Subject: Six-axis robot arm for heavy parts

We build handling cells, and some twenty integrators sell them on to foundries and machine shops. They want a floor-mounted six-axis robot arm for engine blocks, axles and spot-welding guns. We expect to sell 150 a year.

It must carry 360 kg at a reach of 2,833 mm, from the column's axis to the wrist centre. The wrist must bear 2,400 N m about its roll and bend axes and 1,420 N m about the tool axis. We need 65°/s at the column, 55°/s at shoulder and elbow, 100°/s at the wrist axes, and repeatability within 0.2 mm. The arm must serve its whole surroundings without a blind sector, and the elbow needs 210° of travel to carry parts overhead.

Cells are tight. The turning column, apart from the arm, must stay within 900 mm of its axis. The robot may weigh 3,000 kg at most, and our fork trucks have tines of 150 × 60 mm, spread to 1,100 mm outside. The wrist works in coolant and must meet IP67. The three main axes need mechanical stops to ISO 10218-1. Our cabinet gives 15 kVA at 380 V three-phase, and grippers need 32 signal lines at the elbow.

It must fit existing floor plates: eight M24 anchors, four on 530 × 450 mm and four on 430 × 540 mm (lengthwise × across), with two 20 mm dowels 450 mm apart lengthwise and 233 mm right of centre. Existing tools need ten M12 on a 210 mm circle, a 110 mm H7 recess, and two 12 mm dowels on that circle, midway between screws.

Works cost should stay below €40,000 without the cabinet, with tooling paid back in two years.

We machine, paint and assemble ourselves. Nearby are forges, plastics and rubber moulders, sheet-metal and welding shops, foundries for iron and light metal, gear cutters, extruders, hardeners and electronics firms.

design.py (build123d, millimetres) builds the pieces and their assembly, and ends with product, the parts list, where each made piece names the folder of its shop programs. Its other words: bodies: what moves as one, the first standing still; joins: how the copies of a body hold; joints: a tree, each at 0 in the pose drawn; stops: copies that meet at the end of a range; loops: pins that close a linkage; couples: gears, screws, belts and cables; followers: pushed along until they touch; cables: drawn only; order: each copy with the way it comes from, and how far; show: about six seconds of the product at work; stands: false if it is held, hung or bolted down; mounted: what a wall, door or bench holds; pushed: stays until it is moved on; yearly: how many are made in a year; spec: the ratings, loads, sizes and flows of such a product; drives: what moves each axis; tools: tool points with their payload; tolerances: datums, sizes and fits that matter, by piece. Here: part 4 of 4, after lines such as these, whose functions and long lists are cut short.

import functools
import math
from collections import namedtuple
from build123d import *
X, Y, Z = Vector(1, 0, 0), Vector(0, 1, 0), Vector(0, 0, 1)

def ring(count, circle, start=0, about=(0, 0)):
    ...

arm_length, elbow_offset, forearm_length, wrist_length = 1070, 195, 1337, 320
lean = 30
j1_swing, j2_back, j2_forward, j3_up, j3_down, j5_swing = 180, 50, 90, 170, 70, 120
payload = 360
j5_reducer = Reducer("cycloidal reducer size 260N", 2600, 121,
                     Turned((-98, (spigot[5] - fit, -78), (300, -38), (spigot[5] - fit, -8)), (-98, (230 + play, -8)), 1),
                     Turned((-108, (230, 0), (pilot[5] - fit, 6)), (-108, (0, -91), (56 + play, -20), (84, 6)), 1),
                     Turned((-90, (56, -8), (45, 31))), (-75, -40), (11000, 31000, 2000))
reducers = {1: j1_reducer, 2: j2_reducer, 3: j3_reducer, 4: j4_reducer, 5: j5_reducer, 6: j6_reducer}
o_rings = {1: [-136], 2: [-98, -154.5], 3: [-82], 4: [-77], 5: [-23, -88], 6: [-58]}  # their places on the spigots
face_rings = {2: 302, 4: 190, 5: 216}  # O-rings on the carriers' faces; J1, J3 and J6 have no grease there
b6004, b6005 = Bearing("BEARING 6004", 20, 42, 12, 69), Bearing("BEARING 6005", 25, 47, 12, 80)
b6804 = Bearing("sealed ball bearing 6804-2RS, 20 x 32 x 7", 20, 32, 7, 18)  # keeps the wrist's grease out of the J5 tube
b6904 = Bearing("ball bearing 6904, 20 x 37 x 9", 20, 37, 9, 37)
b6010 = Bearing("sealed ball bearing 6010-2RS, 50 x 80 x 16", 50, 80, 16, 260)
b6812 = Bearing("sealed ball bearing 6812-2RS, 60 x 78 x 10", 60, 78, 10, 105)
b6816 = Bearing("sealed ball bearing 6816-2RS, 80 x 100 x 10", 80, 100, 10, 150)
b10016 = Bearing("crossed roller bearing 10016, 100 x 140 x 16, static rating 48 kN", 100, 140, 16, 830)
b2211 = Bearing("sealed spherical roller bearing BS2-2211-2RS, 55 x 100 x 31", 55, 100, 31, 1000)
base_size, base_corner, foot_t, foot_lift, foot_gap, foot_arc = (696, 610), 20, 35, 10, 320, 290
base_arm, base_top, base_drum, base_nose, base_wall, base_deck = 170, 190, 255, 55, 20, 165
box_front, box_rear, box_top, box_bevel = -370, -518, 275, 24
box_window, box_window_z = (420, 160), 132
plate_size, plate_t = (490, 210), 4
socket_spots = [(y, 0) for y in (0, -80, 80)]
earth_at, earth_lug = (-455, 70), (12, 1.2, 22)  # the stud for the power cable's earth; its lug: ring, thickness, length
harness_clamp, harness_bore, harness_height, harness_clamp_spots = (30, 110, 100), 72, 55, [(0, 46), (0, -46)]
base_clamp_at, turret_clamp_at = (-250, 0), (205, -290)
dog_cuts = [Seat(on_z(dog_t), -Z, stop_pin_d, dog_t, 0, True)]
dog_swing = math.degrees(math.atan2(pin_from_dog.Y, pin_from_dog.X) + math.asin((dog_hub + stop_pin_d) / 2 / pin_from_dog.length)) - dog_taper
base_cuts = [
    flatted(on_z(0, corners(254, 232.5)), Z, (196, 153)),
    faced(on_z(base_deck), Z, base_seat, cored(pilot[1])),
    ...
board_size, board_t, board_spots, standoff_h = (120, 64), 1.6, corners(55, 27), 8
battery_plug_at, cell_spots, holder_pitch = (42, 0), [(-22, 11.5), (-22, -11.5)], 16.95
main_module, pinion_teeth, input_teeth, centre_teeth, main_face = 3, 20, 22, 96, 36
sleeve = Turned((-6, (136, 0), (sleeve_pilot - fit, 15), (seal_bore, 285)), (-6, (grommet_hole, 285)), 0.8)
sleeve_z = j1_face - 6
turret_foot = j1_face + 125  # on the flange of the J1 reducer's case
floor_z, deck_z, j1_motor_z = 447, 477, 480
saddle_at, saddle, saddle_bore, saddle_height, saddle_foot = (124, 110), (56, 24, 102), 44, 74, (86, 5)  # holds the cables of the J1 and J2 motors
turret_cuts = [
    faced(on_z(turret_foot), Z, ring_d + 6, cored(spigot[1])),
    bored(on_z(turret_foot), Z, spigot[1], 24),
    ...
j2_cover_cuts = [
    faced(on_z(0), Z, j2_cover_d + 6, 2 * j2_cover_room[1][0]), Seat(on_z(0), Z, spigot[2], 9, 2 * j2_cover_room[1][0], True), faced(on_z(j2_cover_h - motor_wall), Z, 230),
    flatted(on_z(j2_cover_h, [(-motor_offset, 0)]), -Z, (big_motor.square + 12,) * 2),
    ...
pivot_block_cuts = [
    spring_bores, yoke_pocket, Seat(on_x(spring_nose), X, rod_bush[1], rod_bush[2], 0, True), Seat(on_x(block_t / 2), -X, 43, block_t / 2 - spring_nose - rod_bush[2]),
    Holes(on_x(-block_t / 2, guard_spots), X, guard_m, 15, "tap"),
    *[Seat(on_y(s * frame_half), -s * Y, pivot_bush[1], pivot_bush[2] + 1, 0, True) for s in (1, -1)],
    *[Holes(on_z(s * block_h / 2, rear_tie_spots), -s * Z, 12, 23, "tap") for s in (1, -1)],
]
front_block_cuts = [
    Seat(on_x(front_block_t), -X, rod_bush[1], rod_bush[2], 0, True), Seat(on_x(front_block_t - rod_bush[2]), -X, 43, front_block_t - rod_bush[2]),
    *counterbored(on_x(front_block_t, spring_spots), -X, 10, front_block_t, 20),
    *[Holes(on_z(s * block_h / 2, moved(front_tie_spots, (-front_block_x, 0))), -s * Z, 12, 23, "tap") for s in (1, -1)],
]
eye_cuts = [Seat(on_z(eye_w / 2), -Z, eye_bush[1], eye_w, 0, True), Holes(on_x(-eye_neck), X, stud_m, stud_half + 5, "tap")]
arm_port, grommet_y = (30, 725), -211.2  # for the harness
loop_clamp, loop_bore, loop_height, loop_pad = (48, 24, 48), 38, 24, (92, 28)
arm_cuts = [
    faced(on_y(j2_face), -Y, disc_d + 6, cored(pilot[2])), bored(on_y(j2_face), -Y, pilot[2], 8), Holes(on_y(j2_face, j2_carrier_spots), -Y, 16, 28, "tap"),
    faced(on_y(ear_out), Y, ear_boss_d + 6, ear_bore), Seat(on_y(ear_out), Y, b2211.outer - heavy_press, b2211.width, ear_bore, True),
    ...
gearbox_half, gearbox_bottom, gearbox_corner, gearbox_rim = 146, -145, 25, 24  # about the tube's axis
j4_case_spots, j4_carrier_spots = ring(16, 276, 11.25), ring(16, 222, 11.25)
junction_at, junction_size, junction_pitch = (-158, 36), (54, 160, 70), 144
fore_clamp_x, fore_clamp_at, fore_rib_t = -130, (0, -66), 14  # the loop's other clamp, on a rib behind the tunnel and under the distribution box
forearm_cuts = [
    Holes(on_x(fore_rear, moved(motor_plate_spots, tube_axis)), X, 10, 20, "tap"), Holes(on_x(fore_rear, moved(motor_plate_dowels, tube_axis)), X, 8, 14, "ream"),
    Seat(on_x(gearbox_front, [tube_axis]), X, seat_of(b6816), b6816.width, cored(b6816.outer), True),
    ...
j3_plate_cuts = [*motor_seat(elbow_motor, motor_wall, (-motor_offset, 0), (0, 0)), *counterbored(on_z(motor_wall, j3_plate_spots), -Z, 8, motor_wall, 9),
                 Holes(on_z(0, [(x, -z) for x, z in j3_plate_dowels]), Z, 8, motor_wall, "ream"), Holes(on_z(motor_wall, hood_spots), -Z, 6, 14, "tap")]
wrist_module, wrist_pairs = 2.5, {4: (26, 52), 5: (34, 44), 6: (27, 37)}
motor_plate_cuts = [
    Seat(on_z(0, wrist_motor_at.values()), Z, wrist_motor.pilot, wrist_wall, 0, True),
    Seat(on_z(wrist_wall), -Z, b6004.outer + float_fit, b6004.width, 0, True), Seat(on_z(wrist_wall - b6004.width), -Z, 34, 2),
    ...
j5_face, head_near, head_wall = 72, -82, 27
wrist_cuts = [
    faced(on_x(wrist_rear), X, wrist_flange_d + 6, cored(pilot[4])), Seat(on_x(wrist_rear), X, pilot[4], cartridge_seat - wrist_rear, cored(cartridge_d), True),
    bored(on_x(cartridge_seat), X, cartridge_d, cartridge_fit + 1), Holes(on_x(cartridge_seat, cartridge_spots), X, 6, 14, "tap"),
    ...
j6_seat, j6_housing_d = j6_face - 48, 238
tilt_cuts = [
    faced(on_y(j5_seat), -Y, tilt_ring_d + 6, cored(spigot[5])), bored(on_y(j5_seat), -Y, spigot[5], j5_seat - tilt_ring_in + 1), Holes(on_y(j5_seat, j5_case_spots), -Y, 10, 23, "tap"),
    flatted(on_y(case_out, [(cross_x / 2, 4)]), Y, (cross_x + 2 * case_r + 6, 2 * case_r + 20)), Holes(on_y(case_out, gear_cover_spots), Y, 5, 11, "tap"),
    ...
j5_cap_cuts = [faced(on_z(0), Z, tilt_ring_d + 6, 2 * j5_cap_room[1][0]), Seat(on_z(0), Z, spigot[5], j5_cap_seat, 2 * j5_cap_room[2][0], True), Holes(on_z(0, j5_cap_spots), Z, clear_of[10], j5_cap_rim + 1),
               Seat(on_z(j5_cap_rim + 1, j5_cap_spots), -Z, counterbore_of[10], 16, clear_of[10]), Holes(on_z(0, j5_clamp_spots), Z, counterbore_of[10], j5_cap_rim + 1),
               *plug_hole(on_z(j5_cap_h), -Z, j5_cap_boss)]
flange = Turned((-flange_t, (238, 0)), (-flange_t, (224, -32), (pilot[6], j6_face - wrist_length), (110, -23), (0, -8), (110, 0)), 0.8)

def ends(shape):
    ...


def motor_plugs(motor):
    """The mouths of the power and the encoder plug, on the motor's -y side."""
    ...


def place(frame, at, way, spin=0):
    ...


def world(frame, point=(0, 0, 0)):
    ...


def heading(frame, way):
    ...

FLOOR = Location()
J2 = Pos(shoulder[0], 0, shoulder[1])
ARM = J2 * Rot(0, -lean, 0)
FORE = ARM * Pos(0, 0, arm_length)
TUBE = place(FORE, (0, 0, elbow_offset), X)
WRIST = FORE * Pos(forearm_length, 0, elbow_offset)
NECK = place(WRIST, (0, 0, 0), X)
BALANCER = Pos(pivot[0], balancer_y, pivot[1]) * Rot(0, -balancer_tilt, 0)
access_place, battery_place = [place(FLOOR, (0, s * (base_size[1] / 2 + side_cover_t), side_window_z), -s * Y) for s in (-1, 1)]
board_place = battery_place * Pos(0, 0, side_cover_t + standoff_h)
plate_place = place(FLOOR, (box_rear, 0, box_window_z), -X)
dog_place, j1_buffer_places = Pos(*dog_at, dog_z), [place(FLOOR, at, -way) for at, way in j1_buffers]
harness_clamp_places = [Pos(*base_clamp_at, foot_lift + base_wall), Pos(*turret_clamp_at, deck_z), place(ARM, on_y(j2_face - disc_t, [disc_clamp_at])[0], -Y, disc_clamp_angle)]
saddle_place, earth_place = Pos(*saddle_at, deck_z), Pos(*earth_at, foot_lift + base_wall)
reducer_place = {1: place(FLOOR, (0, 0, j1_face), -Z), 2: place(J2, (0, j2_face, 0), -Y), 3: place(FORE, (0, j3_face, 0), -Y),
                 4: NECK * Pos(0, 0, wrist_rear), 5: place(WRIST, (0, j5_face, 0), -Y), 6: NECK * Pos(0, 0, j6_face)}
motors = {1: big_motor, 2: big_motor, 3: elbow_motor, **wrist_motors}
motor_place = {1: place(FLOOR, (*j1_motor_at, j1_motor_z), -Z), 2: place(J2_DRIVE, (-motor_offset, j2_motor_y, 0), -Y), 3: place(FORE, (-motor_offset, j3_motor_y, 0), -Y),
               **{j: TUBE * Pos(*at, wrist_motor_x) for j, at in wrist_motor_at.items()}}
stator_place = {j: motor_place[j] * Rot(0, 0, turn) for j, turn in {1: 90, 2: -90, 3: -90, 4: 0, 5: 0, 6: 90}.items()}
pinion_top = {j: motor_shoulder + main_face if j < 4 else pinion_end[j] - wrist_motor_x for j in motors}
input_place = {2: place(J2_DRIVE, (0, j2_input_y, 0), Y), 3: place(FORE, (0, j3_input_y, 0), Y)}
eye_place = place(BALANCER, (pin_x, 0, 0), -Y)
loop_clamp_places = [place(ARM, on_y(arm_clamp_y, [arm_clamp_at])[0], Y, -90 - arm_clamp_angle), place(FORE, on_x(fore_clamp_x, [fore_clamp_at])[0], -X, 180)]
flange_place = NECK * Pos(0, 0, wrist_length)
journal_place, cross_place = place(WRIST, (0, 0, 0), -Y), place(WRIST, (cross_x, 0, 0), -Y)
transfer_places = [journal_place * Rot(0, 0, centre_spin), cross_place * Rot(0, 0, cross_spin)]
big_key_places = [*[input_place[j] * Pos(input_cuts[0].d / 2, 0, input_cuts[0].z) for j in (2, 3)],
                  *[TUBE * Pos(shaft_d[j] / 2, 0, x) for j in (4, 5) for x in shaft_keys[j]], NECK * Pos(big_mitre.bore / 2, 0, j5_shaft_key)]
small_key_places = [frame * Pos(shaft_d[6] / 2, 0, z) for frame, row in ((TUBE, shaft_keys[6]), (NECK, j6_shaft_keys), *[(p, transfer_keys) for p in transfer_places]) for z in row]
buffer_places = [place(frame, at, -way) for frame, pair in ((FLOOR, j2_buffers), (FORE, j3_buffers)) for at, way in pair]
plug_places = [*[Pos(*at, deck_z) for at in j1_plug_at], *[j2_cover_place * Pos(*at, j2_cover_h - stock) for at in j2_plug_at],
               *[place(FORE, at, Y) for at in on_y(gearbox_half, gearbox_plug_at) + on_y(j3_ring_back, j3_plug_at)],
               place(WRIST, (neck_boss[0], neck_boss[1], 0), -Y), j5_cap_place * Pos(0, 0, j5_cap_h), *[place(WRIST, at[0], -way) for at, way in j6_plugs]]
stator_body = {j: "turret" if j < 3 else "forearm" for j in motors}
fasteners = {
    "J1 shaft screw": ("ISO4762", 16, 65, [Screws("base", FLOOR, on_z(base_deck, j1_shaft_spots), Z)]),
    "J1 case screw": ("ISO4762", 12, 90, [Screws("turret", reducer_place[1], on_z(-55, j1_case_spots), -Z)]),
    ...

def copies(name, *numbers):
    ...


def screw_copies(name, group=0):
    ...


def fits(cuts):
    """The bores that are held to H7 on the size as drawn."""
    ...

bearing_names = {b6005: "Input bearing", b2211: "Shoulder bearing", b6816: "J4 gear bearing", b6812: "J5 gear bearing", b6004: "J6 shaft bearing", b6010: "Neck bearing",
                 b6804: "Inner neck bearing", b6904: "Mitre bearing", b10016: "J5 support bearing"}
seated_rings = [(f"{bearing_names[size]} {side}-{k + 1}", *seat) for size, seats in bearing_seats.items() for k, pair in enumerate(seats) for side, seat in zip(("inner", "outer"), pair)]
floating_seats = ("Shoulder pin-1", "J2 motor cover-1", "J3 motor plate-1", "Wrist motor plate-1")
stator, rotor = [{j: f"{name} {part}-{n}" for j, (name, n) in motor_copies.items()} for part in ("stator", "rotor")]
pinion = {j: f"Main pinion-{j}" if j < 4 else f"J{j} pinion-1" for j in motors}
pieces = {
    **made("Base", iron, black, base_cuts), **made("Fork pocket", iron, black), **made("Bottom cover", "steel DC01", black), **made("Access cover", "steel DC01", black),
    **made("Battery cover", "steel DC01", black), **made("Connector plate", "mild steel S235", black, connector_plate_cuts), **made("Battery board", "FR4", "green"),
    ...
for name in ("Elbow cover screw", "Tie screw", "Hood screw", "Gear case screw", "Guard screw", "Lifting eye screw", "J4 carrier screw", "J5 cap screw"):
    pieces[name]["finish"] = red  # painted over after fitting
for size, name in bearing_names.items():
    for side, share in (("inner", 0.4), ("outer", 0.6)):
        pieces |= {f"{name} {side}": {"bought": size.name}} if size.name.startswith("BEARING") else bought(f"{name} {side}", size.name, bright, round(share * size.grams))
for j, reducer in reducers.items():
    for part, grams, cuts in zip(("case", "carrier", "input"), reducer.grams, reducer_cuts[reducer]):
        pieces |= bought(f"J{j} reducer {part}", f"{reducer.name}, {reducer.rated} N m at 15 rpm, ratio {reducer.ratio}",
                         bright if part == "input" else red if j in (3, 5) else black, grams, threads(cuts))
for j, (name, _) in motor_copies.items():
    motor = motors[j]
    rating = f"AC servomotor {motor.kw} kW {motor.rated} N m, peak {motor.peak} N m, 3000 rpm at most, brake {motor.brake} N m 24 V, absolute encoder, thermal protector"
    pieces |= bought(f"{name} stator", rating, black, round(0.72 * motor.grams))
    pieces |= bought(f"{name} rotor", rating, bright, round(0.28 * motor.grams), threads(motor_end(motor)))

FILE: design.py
bodies = {
    "base": ["Base-1"],
    "stop dog": ["Stop dog-1"],
    "turret": ["Turret-1", "J1 reducer case-1", "J2 reducer case-1", "J2 motor cover-1", "Shoulder pin-1", *copies("Pivot pin", 1, 2), stator[1], stator[2], "Lip seal-1", "Harness clamp-2", "Saddle clamp-1", "Stop pin-2",
               "Shoulder end cover-1", *copies("Pivot end cover", 1, 2), "J1 O-ring-1", *copies("J2 O-ring", 1, 2), *copies("Stop buffer", 1, 2), *copies("Grease plug", 1, 2, 3, 4)],
    "lower arm": ["Lower arm-1", "J2 reducer carrier-1", "J3 reducer carrier-1", "Rod pin-1", "Elbow cover-1", "Dress pack clamp-1", "Grommet-2", "Harness clamp-3", "Loop clamp-1", "J2 face O-ring-1"],
    "forearm": ["Forearm-1", "J3 reducer case-1", "J4 reducer case-1", "J3 motor plate-1", "Wrist motor plate-1", *copies("Dowel", 1, 2, 3, 4), "Lifting eye-1", "Distribution box-1", "Loop clamp-2",
                "J3 motor hood-1", "J3 O-ring-1", "J4 O-ring-1", *[stator[j] for j in (3, 4, 5, 6)], *copies("Stop buffer", 3, 4), *copies("Grease plug", 5, 6, 7, 8)],
    "wrist": ["Wrist body-1", "J4 reducer carrier-1", "J5 reducer carrier-1", "Neck cartridge-1", "J5 journal-1", "Grease plug-9", "J4 face O-ring-1", "J5 face O-ring-1"],
    "tilting housing": ["Tilting housing-1", "J5 reducer case-1", "J6 reducer case-1", "J5 cap-1", "Gear cover-1", "Cross cartridge-1", "Lip seal-2", "Gear cover gasket-1",
                        *copies("J5 O-ring", 1, 2), "J6 O-ring-1", *copies("Grease plug", 10, 11, 12)],
    "flange": ["Tool flange-1", "J6 reducer carrier-1"],
    "balancer": ["Pivot block-1", "Front block-1", "Balancer guard-1", "Guard lid-1", *[c for n in ("Tie plate", "Pivot bush", "Rod bush", "Gas spring cylinder") for c in copies(n, 1, 2)]],
    "pull rod": ["Pull rod-1", "Yoke-1", "Rod stud-1", "Rod eye-1", "Eye bush-1", *copies("Gas spring piston rod", 1, 2)],
    **{f"J{j} rotor": [rotor[j], pinion[j], f"Pinion washer-{j}"] for j in motors},
    "J1 input": ["J1 reducer input-1", "Centre gear-1"],
    "J2 input": ["J2 reducer input-1", "J2 input gear-1", "Large key-1"],
    "J3 input": ["J3 reducer input-1", "J3 input gear-1", "Large key-2"],
    "J4 shaft": ["J4 reducer input-1", "J4 drive tube-1", "J4 gear-1", *copies("Large key", 3, 4)],
    "J5 input": ["J5 reducer input-1", "J5 mitre gear-2"],
    "J5 shaft": ["J5 drive tube-1", "Steady bush-1", "J5 gear-1", "J5 wrist shaft-1", "J5 mitre gear-1", *copies("Large key", 5, 6, 7)],
    "J6 input": ["J6 reducer input-1", "J6 mitre gear-4"],
    "cross shaft": ["Transfer shaft-2", "Transfer gear-2", "Transfer washer-2", "J6 mitre gear-3", *copies("Small key", 7, 8)],
    "centre shaft": ["Transfer shaft-1", "Transfer gear-1", "Transfer washer-1", "J6 mitre gear-2", *copies("Small key", 5, 6)],
    "J6 shaft": ["J6 drive shaft-1", "J6 gear-1", "Thrust bearing-1", "J6 coupling-1", "J6 wrist shaft-1", "J6 mitre gear-1", *copies("Small key", 1, 2, 3, 4)],
}
for ring_copy, _, body in seated_rings:
    bodies[body].append(ring_copy)
for name, (*_, groups) in fasteners.items():
    for k, group in enumerate(groups):
        bodies[group.body] += screw_copies(name, k)


def hinge(name, on, moves, frame, way, span=None):
    return {"name": name, "type": "hinge", "on": on, "moves": moves, "at": world(frame), "axis": heading(frame, way), **({"range": span} if span else {})}


def geared(follows, drive, ratio, follower, driver, **more):
    return {"follows": follows, "drive": drive, "ratio": ratio, "between": [follower, driver], **more}


def reduced(j, follows, sign):
    return geared(follows, f"J{j}", sign * reducers[j].ratio, f"J{j} reducer input-1", f"J{j} reducer carrier-1", unit=True)


gear_ratio = {1: centre_teeth / pinion_teeth, 2: input_teeth / pinion_teeth, 3: input_teeth / pinion_teeth, **{j: gear / pin for j, (pin, gear) in wrist_pairs.items()}}
joint_speed = {1: 75, 2: 65, 3: 65, 4: 120, 5: 110, 6: 160}  # degrees a second; each motor then runs at 2,570 to 3,000 rpm
meshes = {1: 1, 2: 1, 3: 1, 4: 1, 5: 2, 6: 4}  # pairs of gears before the reducer
reducer_efficiency, mesh_efficiency = 0.88, 0.98
overload = 2.5  # a reducer bears that many times its rating when it starts and stops
gain = {j: gear_ratio[j] * (reducers[j].ratio - (j == 5)) * reducer_efficiency * mesh_efficiency ** meshes[j] for j in motors}
# A reducer's torque for the same life goes with the speed to the power of -0.3; in a cycle the mean speed is half the highest
lasting = {j: reducers[j].rated * (15 / (joint_speed[j] / 6 / 2)) ** 0.3 for j in motors}
rated = {j: round(min(motors[j].rated * gain[j], lasting[j]), -1) for j in motors}
peak = {j: round(min(motors[j].peak * gain[j], overload * reducers[j].rated), -1) for j in motors}


# ---------------------------------------------------------------- order of assembly
def put(what, frame=None, way=None, travel=0):
    what = [what] if isinstance(what, str) else what
    return {"put": what, **({"from": heading(frame, way), "travel": travel} if way else {})}


def group(name, *steps):
    return {"group": name, "steps": list(steps)}


def drive_in(name, number=0):
    _, _, length, groups = fasteners[name]
    return put(screw_copies(name, number), groups[number].frame, -groups[number].way, length + 25)


def bearing(size, number=1):
    return [f"{bearing_names[size]} {side}-{number}" for side in ("inner", "outer")]


def reducer_unit(j):
    """The steps that make a reducer ready: its O-rings are stretched over its spigots, or stuck in their groove with grease."""
    return [put([f"J{j} reducer {part}-1" for part in ("case", "carrier", "input")]),
            *[put(f"J{j} O-ring-{k + 1}", reducer_place[j], Z if z > reducers[j].race[0] and len(o_rings[j]) > 1 else -Z, 110) for k, z in enumerate(o_rings[j])],
            *[put(f"J{j} face O-ring-1", reducer_place[j], Z, 20)] * (j in face_rings)]


def plugs_in(*numbers):
    return [put(f"Grease plug-{n}", plug_places[n - 1], Z, 30) for n in numbers]


def key_in(size, number):
    return put(f"{size} key-{number}", (big_key_places if size == "Large" else small_key_places)[number - 1], X, 20)


def motor_in(j, end_screw, flange_screws):
    frame = motor_place[j]
    return [group(f"J{j} motor", put([stator[j], rotor[j]]), put(pinion[j], frame, Z, 60), put(f"Pinion washer-{j}", frame, Z, 20), drive_in(*end_screw)),
            put(f"@J{j} motor", frame, -Z, pinion_top[j] + 40), drive_in(*flange_screws)]


def input_gear_in(j):
    frame = input_place[j]
    return [group(f"J{j} input gear", put(f"J{j} input gear-1"), key_in("Large", j - 1), put(bearing(b6005, j - 1), frame, Z, 30)), put(f"@J{j} input gear", frame, Z, 80)]


def transfer_shaft_in(n, housing):
    frame = transfer_places[n - 1]
    return [group(f"transfer shaft {n}", put(f"Transfer shaft-{n}"), key_in("Small", 4 + 2 * n)),
            put(housing), put(bearing(b6004, 2 * n), frame, -Z, 30), put(bearing(b6004, 2 * n + 1), frame, Z, 40), put(f"@transfer shaft {n}", frame, Z, 140),
            key_in("Small", 3 + 2 * n), put(f"J6 mitre gear-{n + 1}", frame, -Z, 40), drive_in("Small set screw with thread lock", n + 2)]


order = [
    group("foot",
          group("base", put("Base-1"), put(copies("Fork pocket", 1, 2), FLOOR, Y, 120), put(copies("Fork pocket", 3, 4), FLOOR, -Y, 120), put(screw_copies("Pocket screw"), FLOOR, Z, 280),
                {"put": ["Harness clamp-1"], "path": [[0, 0, 30], [-320, 0, 0]]}, drive_in("Base floor screw", 0),
                drive_in("Base floor screw", 1), *[{"put": [c], "path": [[0, 0, 40], [-120, 0, 0]]} for c in ("Earth lug-1", "Earth nut-1")],
                *[put(f"J1 buffer-{n}", j1_buffer_places[n - 1], Z, 30) for n in (1, 2)],
                put("Stop pin-1", FLOOR, Z, 80), put("Stop dog-1", FLOOR, Z, 70), put("Dog washer-1", FLOOR, Z, 20), drive_in("Stop pin screw with thread lock", 0)),
          group("J1 drive", *reducer_unit(1), put("Centre gear-1", FLOOR, Z, 40), drive_in("Centre gear screw"), put("Sleeve O-ring-1", FLOOR, -Z, 20),
                put("Cable sleeve-1", FLOOR, -Z, 310), drive_in("Sleeve screw"), put("Grommet-1", FLOOR, Z, 40)),
          put("Turret-1"), put("Harness clamp-2", FLOOR, Z, 500), drive_in("Turret clamp screw"), put("Saddle clamp-1", FLOOR, Z, 500), drive_in("Cover screw", 5),
          put("Lip seal-1", FLOOR, -Z, 150), put("@J1 drive", FLOOR, -Z, 200), drive_in("J1 case screw"),
          put("Stop pin-2", FLOOR, -Z, 80), drive_in("Stop pin screw with thread lock", 1), put("@base", FLOOR, -Z, 200), drive_in("J1 shaft screw"),
          put("Bottom cover-1", FLOOR, -Z, 30), drive_in("Cover screw", 0)),
    put("@foot"),
    group("connector plate", put("Connector plate-1"), put(["Power socket-1", "Encoder socket-1", "User socket-1"], plate_place, Z, 50), drive_in("Socket screw")),
    put("@connector plate", plate_place, Z, 60), drive_in("Cover screw", 1), put("Access cover-1", access_place, -Z, 30), drive_in("Cover screw", 2),
    group("battery cover", put("Battery cover-1"), put(copies("Standoff", 1, 2, 3, 4), battery_place, -Z, 20), put("Battery board-1", battery_place, Z, 20), drive_in("Board screw")),
    put("@battery cover", battery_place, -Z, 60), drive_in("Cover screw", 3),
    *plugs_in(1, 2), *motor_in(1, ("Pinion screw with thread lock", 0), ("Main motor screw", 0)),
    *[put(f"Stop buffer-{n}", buffer_places[n - 1], Z, 30) for n in (1, 2)],
    group("lower arm", group("rod eye", put("Rod eye-1"), put("Eye bush-1", eye_place, Z, 80), put("Rod stud-1", BALANCER, -X, 50)),
          put("Lower arm-1"), put("Grommet-2", FLOOR, Y, 60), put("Loop clamp-1", loop_clamp_places[0], Z, 60), drive_in("Cover screw", 6),
          put("Harness clamp-3", ARM, Vector(1, 0, -4).normalized(), 460), drive_in("Arm clamp screw with thread lock"),
          put(bearing(b2211), FLOOR, -Y, 50), put("@rod eye", BALANCER, -X, 220), put("Rod pin-1", FLOOR, -Y, 280), drive_in("Rod pin screw")),
    put("@lower arm", FLOOR, Z, 520), group("J2 reducer", *reducer_unit(2)), put("@J2 reducer", FLOOR, Y, 220), drive_in("J2 case screw"), drive_in("J2 carrier screw"),
    put("Shoulder pin-1", FLOOR, -Y, 130), drive_in("Pin cap screw", 0),
    *input_gear_in(2), put("J2 motor cover-1", FLOOR, Y, 110), drive_in("J2 cover screw"), *plugs_in(3, 4), *motor_in(2, ("Pinion screw with thread lock", 1), ("Main motor screw", 1)),
    group("balancer", put("Pivot block-1"), put("Pivot bush-1", FLOOR, -Y, 60), put("Pivot bush-2", FLOOR, Y, 60), put("Rod bush-1", BALANCER, -X, 70),
          put("Tie plate-2", BALANCER, -Z, 30), group("front block", put("Front block-1"), put("Rod bush-2", BALANCER, X, 70)), put("@front block", BALANCER, Z, 160), drive_in("Tie screw", 1),
          put("Tie plate-1", BALANCER, Z, 30), drive_in("Tie screw", 0),
          *[put([f"Gas spring cylinder-{n}", f"Gas spring piston rod-{n}"], BALANCER, -X, 560) for n in (1, 2)], drive_in("Spring base screw")),
    put("@balancer", BALANCER, -X, 680), put("Pivot pin-1", FLOOR, -Y, 150), put("Pivot pin-2", FLOOR, Y, 150), drive_in("Pin cap screw", 1), drive_in("Pin cap screw", 2),
    put(["Shoulder end cover-1", "Pivot end cover-1"], FLOOR, -Y, 30), put("Pivot end cover-2", FLOOR, Y, 30),
    put("Pull rod-1", BALANCER, -X, 820), put("Yoke-1", BALANCER, -X, 40), drive_in("Yoke screw with thread lock"), drive_in("Spring tip screw"),
    put("Balancer guard-1", BALANCER, -X, 240), put("Guard lid-1", BALANCER, -X, 30), drive_in("Guard screw"),
    group("forearm",
          # the J4 and J5 gears are pressed together before the J4 tube goes in, so that a sleeve through the J4 gear backs the bearing's inner ring
          group("wrist shafts",
                group("J4 gear", put("J4 gear-1"), put(bearing(b6812), TUBE, -Z, 30)), group("J4 tube", put("J4 drive tube-1"), key_in("Large", 3), key_in("Large", 4)),
                group("J6 shaft", put("J6 drive shaft-1"), key_in("Small", 1), put("J6 gear-1", TUBE, -Z, 70), drive_in("Gear set screw with thread lock", 2), put(bearing(b6004), TUBE, -Z, 30),
                      put("Thrust bearing-1", TUBE, Z, 1170)),
                put("J5 drive tube-1"), put("Steady bush-1", TUBE, Z, 590), drive_in("Small set screw with thread lock", 7), key_in("Large", 5), key_in("Large", 6),
                put("J5 gear-1", TUBE, -Z, 70), drive_in("Gear set screw with thread lock", 1), put("@J4 gear", TUBE, Z, 1120),
                put("@J4 tube", TUBE, Z, 1110), drive_in("Gear set screw with thread lock", 0), put("@J6 shaft", TUBE, -Z, 1170), key_in("Small", 2)),
          group("J3 drive", *reducer_unit(3), *input_gear_in(3)), group("J4 reducer", *reducer_unit(4)),
          put("Forearm-1"), put(bearing(b6816), TUBE, -Z, 140), put("@wrist shafts", TUBE, -Z, 1220),
          put("@J4 reducer", TUBE, Z, 150), drive_in("J4 case screw"), put(copies("Dowel", 1, 2), TUBE, -Z, 30),
          put("Wrist motor plate-1", TUBE, -Z, 50), drive_in("Motor plate screw"),
          *motor_in(4, ("J4 pinion screw with thread lock", 0), ("Wrist motor screw", 0)), *motor_in(5, ("J5 pinion screw with thread lock", 0), ("Wrist motor screw", 1)), *motor_in(6, ("Pinion screw with thread lock", 3), ("J6 motor screw", 0)),
          put("@J3 drive", FORE, -Y, 420), drive_in("J3 case screw"), put(copies("Dowel", 3, 4), FORE, Y, 30), put("J3 motor plate-1", FORE, Y, 40), drive_in("J3 plate screw"),
          *motor_in(3, ("Pinion screw with thread lock", 2), ("Main motor screw", 2)), put("J3 motor hood-1", FORE, Y, 300), drive_in("Hood screw"),
          put("Lifting eye-1", FORE, Z, 60), drive_in("Lifting eye screw"), put("Distribution box-1", FORE, -Z, 40), drive_in("Cover screw", 4),
          put("Loop clamp-2", loop_clamp_places[1], Z, 60), drive_in("Cover screw", 7), *plugs_in(5, 6, 7, 8),
          *[put(f"Stop buffer-{n}", buffer_places[n - 1], Z, 30) for n in (3, 4)]),
    put("@forearm", FORE, Y, 160), drive_in("J3 carrier screw"), put("Elbow cover-1", FORE, -Y, 110), drive_in("Elbow cover screw"), put("Dress pack clamp-1", FORE, -Y, 100), drive_in("Clamp screw"),
    group("wrist body",
          group("neck",
                group("J6 wrist shaft", put("J6 wrist shaft-1"), key_in("Small", 3), put("J6 coupling-1", NECK, -Z, 50), drive_in("Small set screw with thread lock", 6)),
                group("J5 wrist shaft", put("J5 wrist shaft-1"), put(bearing(b6804), NECK, -Z, 110), put(bearing(b6904), NECK, Z, 20)),
                put("Neck cartridge-1"), put(bearing(b6010, 1), NECK, -Z, 30), put(bearing(b6010, 2), NECK, Z, 30), put("@J5 wrist shaft", NECK, -Z, 300), put("@J6 wrist shaft", NECK, -Z, 400),
                key_in("Large", 7), key_in("Small", 4), put("J5 mitre gear-1", NECK, Z, 80), drive_in("Small set screw with thread lock", 0), put("J6 mitre gear-1", NECK, Z, 40), drive_in("Small set screw with thread lock", 2)),
          put("Wrist body-1"), put("@neck", NECK, -Z, 330), drive_in("Cartridge screw"), *plugs_in(9)),
    put("@wrist body", NECK, Z, 130),
    *[{"put": [c for c, (y, _) in zip(screw_copies("J4 carrier screw"), j4_carrier_spots) if y * s > 0], "path": [heading(WRIST, X * 90), heading(WRIST, Y * s * 160)]} for s in (1, -1)],
    group("tilting housing", group("cross cartridge", *transfer_shaft_in(2, "Cross cartridge-1")),
          put("Tilting housing-1"), *plugs_in(11, 12), put("Lip seal-2", WRIST, -Y, 90), put("@cross cartridge", WRIST, -Y, 160), drive_in("Gear case screw", 0)),
    put("@tilting housing", WRIST, X, 300),
    group("J5 drive", *reducer_unit(5), put("J5 mitre gear-2", WRIST, -Y, 60), drive_in("Small set screw with thread lock", 1)),
    put("@J5 drive", WRIST, Y, 110), drive_in("J5 carrier screw"), drive_in("J5 case screw"), put("J5 cap-1", WRIST, Y, 60), drive_in("J5 cap screw"), *plugs_in(10),
    group("journal", *transfer_shaft_in(1, "J5 journal-1"), put(bearing(b10016), journal_place, -Z, 120)),
    put("@journal", WRIST, -Y, 160), drive_in("Journal screw"), put("Transfer gear-1", WRIST, -Y, 50), put("Transfer gear-2", WRIST, -Y, 50),
    put(copies("Transfer washer", 1, 2), WRIST, -Y, 30), drive_in("Transfer screw with thread lock", 0), drive_in("Transfer screw with thread lock", 1),
    put("Gear cover gasket-1", WRIST, -Y, 30), put("Gear cover-1", WRIST, -Y, 30), drive_in("Gear case screw", 1),
    group("J6 drive", *reducer_unit(6), put("J6 mitre gear-4", WRIST, -X, 40), drive_in("Small set screw with thread lock", 5)),
    put("@J6 drive", NECK, Z, 130), drive_in("J6 case screw"), put("Tool flange-1", NECK, Z, 50), drive_in("Flange screw"),
]

# ---------------------------------------------------------------- harness
def station(body, frame, at, way):
    return [body, world(frame, at), heading(frame, Vector(way).normalized())]


def plug(j, which):
    """Where a lead enters a motor's power (0) or encoder (1) plug."""
    return station(stator_body[j], stator_place[j], motor_plugs(motors[j])[which], Y)


def before_plug(j, which, out, along, way):
    """A point in the bend outside that plug."""
    return station(stator_body[j], stator_place[j], motor_plugs(motors[j])[which] + Vector(along) - Y * out, way)


def up_the_sleeve(socket_number, spot):
    """From a socket through the base and the bore of J1, where the cables lie side by side."""
    x, y = spot
    return [station("base", FLOOR, (socket_back, socket_spots[socket_number][0] + y / 3, box_window_z - x), X), station("base", FLOOR, (base_clamp_at[0], y, harness_z - x), X),
            station("base", FLOOR, (x - bend_r, y, harness_z - x), X), station("base", FLOOR, (x, y, harness_z - x + bend_r), Z), station("turret", FLOOR, (x, y, sleeve_top), Z)]


def bundled(spot, body, frame, at, way, roll):
    """Where a cable lies in the round bundle of three, which is rolled that far about its way."""
    return station(body, place(frame, at, Vector(way).normalized(), roll), (*spot, 0), Z)


def up_the_arm(lane, spot):
    """Over the turret's floor, side by side round a free loop of 580 between two clamps, up inside the lower arm, and aslant out of its port."""
    x, z = arm_port
    return [station("turret", FLOOR, (lane, -110, 590 + lane), -Y), station("turret", harness_clamp_places[1], (0, lane, harness_height), X),
            station("turret", FLOOR, (403, -217 + lane, 672), (0.1, 0.4, 1)),
            station("lower arm", harness_clamp_places[2], (0, 0, harness_height - lane), X), bundled(spot, "lower arm", ARM, (x - 36, -385, z - 85), Z, 0),
            bundled(spot, "lower arm", ARM, (x - 30, -330, z + 10), (0.2, 1.9, 1), 10), bundled(spot, "lower arm", ARM, (x - 6, -222, z + 4), (0.5, 1, -0.6), 50)]


def across_j3(spot):
    """Through the arm's clamp, round a free loop of 1,050 that rolls along beside the arm, and through the forearm's clamp into the distribution box."""
    half = loop_clamp[1] / 2
    return [*[bundled(spot, "lower arm", loop_clamp_places[0], (0, y, loop_height), Y, 90) for y in (-half, half)],
            bundled(spot, "lower arm", ARM, (180, -85, 425), (-0.8, 1, -0.7), 60),
            *[bundled(spot, "forearm", loop_clamp_places[1], (0, y, loop_height), Y, -110) for y in (-half, junction_bottom - fore_clamp_at[1])]]


def through_saddle(lane):
    """From the top of the sleeve to the far side of the turret."""
    x, z = lane
    return [station("turret", FLOOR, (74 + x, 32 - x, deck_z + saddle_height + 12 + z), (1, 0.75, 0.1)), station("turret", FLOOR, (saddle_at[0] + x, saddle_at[1], deck_z + saddle_height + z), Y)]


def cable(d, *through):
    return {"d": d, "finish": "black rubber", "through": list(through)}


socket_back, bend_r, sleeve_top = box_rear - plate_t + 22, 95, sleeve_z + ends(sleeve)[1] + 5
harness_z = foot_lift + base_wall + harness_height
sleeve_spot, saddle_lane, bundle_spot = ring(6, 46, 30), ring(4, 24), [(0, 7.5), (6.5, -10), (-7, -9)]
junction_bottom = elbow_offset + gearbox_bottom - junction_size[2]
junction_rear, junction_side = junction_at[0] - junction_size[0] / 2, junction_at[1] + junction_pitch / 2 - 8
main_lead_d, lead_d = (14, 8), (12, 8)  # power with brake, and encoder: J1 to J3, and the wrist

# Supply: the controller in its own cabinet, 380 V three-phase, 15 kVA. Its stop circuit takes the torque off all six drives and drops the brakes.
# Motor rail: 540 V DC link, one drive an axis, by the power socket. J1 and J2: 26 A, 65 A for a second, 4 x 4 mm2 each, straight to the motor.
#   J3: 23 A, 65 A peak, 4 mm2; J4 and J5: 12 A, 32 A peak, and J6: 9 A, 25 A peak, 1.5 mm2: in the upper power cable to the distribution box, and on by one lead each.
# Brake rail: 24 V, 7 A, from the controller's fused brake outputs: a pair in each motor's power cable.
# Earth: a core in each power cable to its motor's frame, and a lead of 6 mm2 from the power socket to the stud in the base.
# Encoder rail: 5 V, 1.5 A, from the drives, by the encoder socket: a shielded cable to J1, one to J2, and one to the distribution box for J3 to J6.
#   The motors' thermistors use a pair in the same cables.
# Backup rail: 3.6 V, 0.3 mA, fused, from the battery board in the base to the encoder socket; it keeps the encoders' turn counts.
# User lines: 32 x 0.2 mm2 from the user socket to the gripper socket on the distribution box at axis 3.
cables = [
    *[cable(d, *up_the_sleeve(k, sleeve_spot[k]), *through_saddle(saddle_lane[2 - k]), before_plug(1, k, 55, (0, 0, 150), -Z), before_plug(1, k, 55, (0, 0, 55), -Z), plug(1, k))
      for k, d in enumerate(main_lead_d)],
    *[cable(d, *up_the_sleeve(k, sleeve_spot[5 - 3 * k]), *through_saddle(saddle_lane[-k]),
            before_plug(2, k, 70, (0, 0, 200), -Z), before_plug(2, k, 70, (0, 0, 70), -Z), plug(2, k)) for k, d in enumerate(main_lead_d)],
    cable(22, *up_the_sleeve(0, (0, 0)), *up_the_arm(12, bundle_spot[0]), *across_j3(bundle_spot[0])),
    cable(14, *up_the_sleeve(1, sleeve_spot[4]), *up_the_arm(-7, bundle_spot[1]), *across_j3(bundle_spot[1])),
    cable(10, *up_the_sleeve(2, sleeve_spot[3]), *up_the_arm(-20, bundle_spot[2]), *across_j3(bundle_spot[2])),
    *[cable(d, station("forearm", FORE, (junction_at[0] - 14, junction_side, junction_bottom + 14 + 24 * k), (-1, 1, 0)), station("forearm", FORE, (-250 - 15 * k, 200, -20 + 40 * k), Y),
            before_plug(3, k, 54, (0, 0, 54), -Z), plug(3, k)) for k, d in enumerate(main_lead_d)],
    *[cable(d, station("forearm", FORE, (junction_rear, junction_at[1] + (j - 4.5) * 60 + (k - 0.5) * 24, junction_bottom + 16), -X),
            before_plug(j, k, 44, (0, 0, 44), -Z), plug(j, k)) for j in (4, 5) for k, d in enumerate(lead_d)],
    *[cable(d, station("forearm", FORE, (junction_rear, junction_at[1] + 54 - 20 * k, junction_bottom + 44), -X), station("forearm", FORE, (-320 - 25 * k, 175, 70), (-0.6, 0.2, 1)),
            station("forearm", FORE, (-385 + 25 * k, 175, 185), Z), plug(6, k)) for k, d in enumerate(lead_d)],
    cable(5, station("base", board_place, (*battery_plug_at, board_t + 8), Z), station("base", FLOOR, (-60, 130, 125), (-1, -2, 0)), station("base", FLOOR, (-330, -60, 150), -X),
          station("base", FLOOR, (socket_back, socket_spots[1][0], box_window_z + 28), -X)),
    cable(5, station("base", FLOOR, (socket_back, socket_spots[0][0] + 10, box_window_z - 38), X), station("base", FLOOR, (-385, 45, 55), (0.3, 1, -1)),
          station("base", earth_place, (earth_lug[2], 0, earth_lug[0] / 4 + 0.5), -X)),
]

product = {
    "name": "Six-axis heavy-payload robot arm, 360 kg",
    "yearly": 150,
    "pieces": pieces,
    "bodies": bodies,
    "joins": [*[[ring_copy, seat, "press"] for ring_copy, seat, _ in seated_rings if seat not in floating_seats],
              ["Grommet-1", "Cable sleeve-1", "press"], ["Grommet-2", "Lower arm-1", "press"],
              ["Pivot bush-1", "Pivot block-1", "press"], ["Pivot bush-2", "Pivot block-1", "press"], ["Rod bush-1", "Pivot block-1", "press"], ["Rod bush-2", "Front block-1", "press"],
              ["Eye bush-1", "Rod eye-1", "press"], ["Lip seal-1", "Turret-1", "press"], ["Lip seal-2", "Tilting housing-1", "press"],
              *[[c, "Battery cover-1", "press"] for c in copies("Standoff", 1, 2, 3, 4)], *[[c, "Forearm-1", "press"] for c in copies("Dowel", 1, 2, 3, 4)],
              *[[c, "Turret-1", "press"] for c in ("Shoulder end cover-1", *copies("Pivot end cover", 1, 2))]],
    # J1, by way of its dog, J2 and J3 have buffered stops just beyond their ranges; the three wrist axes have the controller's limits only
    "joints": [
        hinge("J1", "base", "turret", FLOOR * Pos(0, 0, turret_foot), Z, [-j1_swing, j1_swing]),
        hinge("J2", "turret", "lower arm", J2, Y, [lean - j2_back, lean + j2_forward]),
        hinge("J3", "lower arm", "forearm", FORE, Y, [-j3_up, j3_down]),
        hinge("J4", "forearm", "wrist", reducer_place[4], Z, [-360, 360]),
        hinge("J5", "wrist", "tilting housing", WRIST, Y, [-j5_swing, j5_swing]),
        hinge("J6", "tilting housing", "flange", reducer_place[6], Z, [-360, 360]),
        hinge("stop dog", "base", "stop dog", dog_place, Z, [round(s * dog_swing, 2) for s in (-1, 1)]),
        hinge("balancer swing", "turret", "balancer", BALANCER, Y),
        {"name": "balancer stroke", "type": "slide", "on": "balancer", "moves": "pull rod", "at": world(BALANCER), "axis": heading(BALANCER, X)},
        hinge("J1 input", "turret", "J1 input", reducer_place[1] * Pos(0, 0, -70), Z),
        hinge("J2 input", "turret", "J2 input", input_place[2], -Z),
        hinge("J3 input", "forearm", "J3 input", input_place[3], -Z),
        hinge("J4 shaft", "forearm", "J4 shaft", TUBE, Z),
        hinge("J5 input", "tilting housing", "J5 input", reducer_place[5], -Z),
        hinge("J5 shaft", "wrist", "J5 shaft", reducer_place[4], -Z),
        hinge("J6 input", "tilting housing", "J6 input", NECK * Pos(0, 0, j6_seat), Z),
        hinge("cross shaft", "tilting housing", "cross shaft", cross_place * Pos(0, 0, -head_near), Z),
        hinge("centre shaft", "tilting housing", "centre shaft", journal_place * Pos(0, 0, -head_near), Z),
        hinge("J6 shaft", "wrist", "J6 shaft", reducer_place[4], -Z),
        *[hinge(f"J{j} rotor", stator_body[j], f"J{j} rotor", motor_place[j], Z if j < 5 else -Z) for j in motors],
    ],
    "followers": [{"joint": "stop dog", "between": ["Stop dog-1", "Stop pin-2"], "pushed": True}],
    "stops": [{"joint": "stop dog", "at": round(s * dog_swing, 2), "between": ["Stop dog-1", f"J1 buffer-{n}"]} for n, s in ((1, 1), (2, -1))],
    "loops": [{"between": ["pull rod", "lower arm"], "at": world(eye_place), "axis": [0, 1, 0]}],
    "couples": [
        reduced(1, "J1 input", 1), geared("J1 rotor", "J1 input", -gear_ratio[1], pinion[1], "Centre gear-1"),
        reduced(2, "J2 input", -1), geared("J2 rotor", "J2 input", -gear_ratio[2], pinion[2], "J2 input gear-1"),
        reduced(3, "J3 input", 1), geared("J3 rotor", "J3 input", -gear_ratio[3], pinion[3], "J3 input gear-1"),
        reduced(4, "J4 shaft", 1), geared("J4 rotor", "J4 shaft", -gear_ratio[4], pinion[4], "J4 gear-1"),
        # the J5 reducer turns by its case, so its input makes one turn less against the wrist
        reduced(5, "J5 input", -1), geared("J5 shaft", "J5 input", 1 / j5_reducer.ratio - 1, "J5 mitre gear-1", "J5 mitre gear-2"),
        geared("J5 rotor", "J5 shaft", -gear_ratio[5], pinion[5], "J5 gear-1"),
        reduced(6, "J6 input", 1), geared("cross shaft", "J6 input", -1, "J6 mitre gear-3", "J6 mitre gear-4"),
        geared("centre shaft", "cross shaft", -1, "Transfer gear-1", "Transfer gear-2"), geared("J6 shaft", "centre shaft", -1, "J6 mitre gear-1", "J6 mitre gear-2"),
        geared("J6 rotor", "J6 shaft", -gear_ratio[6], pinion[6], "J6 gear-1"),
    ],
    # Weight and payload ask up to 21.5 kN m of J2, of which the balancer leaves the drive 10 at most.
    "drives": [{"joint": f"J{j}", "by": [stator[j], rotor[j]], "rated": rated[j], "peak": peak[j], "speed": joint_speed[j], "brake": True,
                **({"with": f"J{j - 1}"} if j > 4 else {})} for j in motors],
    "tools": [{"on": "Tool flange-1", "at": world(flange_place), "payload_kg": payload}],
    "cables": cables,
    "order": order,  # harness, grease and the springs' nitrogen go in last, and have no step; the pull rod is screwed on its stud
    "show": [{"move": {"J1": -35, "J2": 62, "J3": 8, "J5": 50}, "seconds": 1.5}, {"move": {"J2": 25, "J3": -12, "J5": 75, "J6": 90}, "seconds": 1},
             {"move": {"J1": 60, "J2": 45, "J3": -30, "J4": 90, "J5": -60, "J6": -180}, "seconds": 2}, {"move": {f"J{j}": 0 for j in motors}, "seconds": 1.5}],

    # the dowel holes are reamed through both pieces at assembly; each piece's route lists that reaming as its own
    "tolerances": {"together": [["Forearm", "Wrist motor plate"], ["Forearm", "J3 motor plate"]],
                   "Base": fits(base_cuts), "Turret": fits(turret_cuts), "J2 motor cover": fits(j2_cover_cuts), "Lower arm": fits(arm_cuts), "Forearm": fits(forearm_cuts),
                   "J3 motor plate": fits(j3_plate_cuts), "Wrist motor plate": fits(motor_plate_cuts), "Wrist body": fits(wrist_cuts), "Tilting housing": fits(tilt_cuts),
                   "J5 cap": fits(j5_cap_cuts), "Pivot block": fits(pivot_block_cuts), "Front block": fits(front_block_cuts), "Rod eye": fits(eye_cuts),
                   "Stop dog": fits(dog_cuts),
                   "Tool flange": {"features": [{"at": [0, 0, flange.inside[-2][1] / 2], "d": flange.inside[-1][0], "size": "H7"}]}},  # the tool's recess
    "stands": False,
    "mounted": ["Base-1"],
    "spec": {"grams": 2450000, "volts": 380, "watts": 15000,
             "loads": [{"joint": joint, "newton_metres": allowed} for joint, allowed in (("J4", 2400), ("J5", 2400), ("J6", 1420))],
             "mates": [["Tool flange-1", "PCD 210"]]},
}
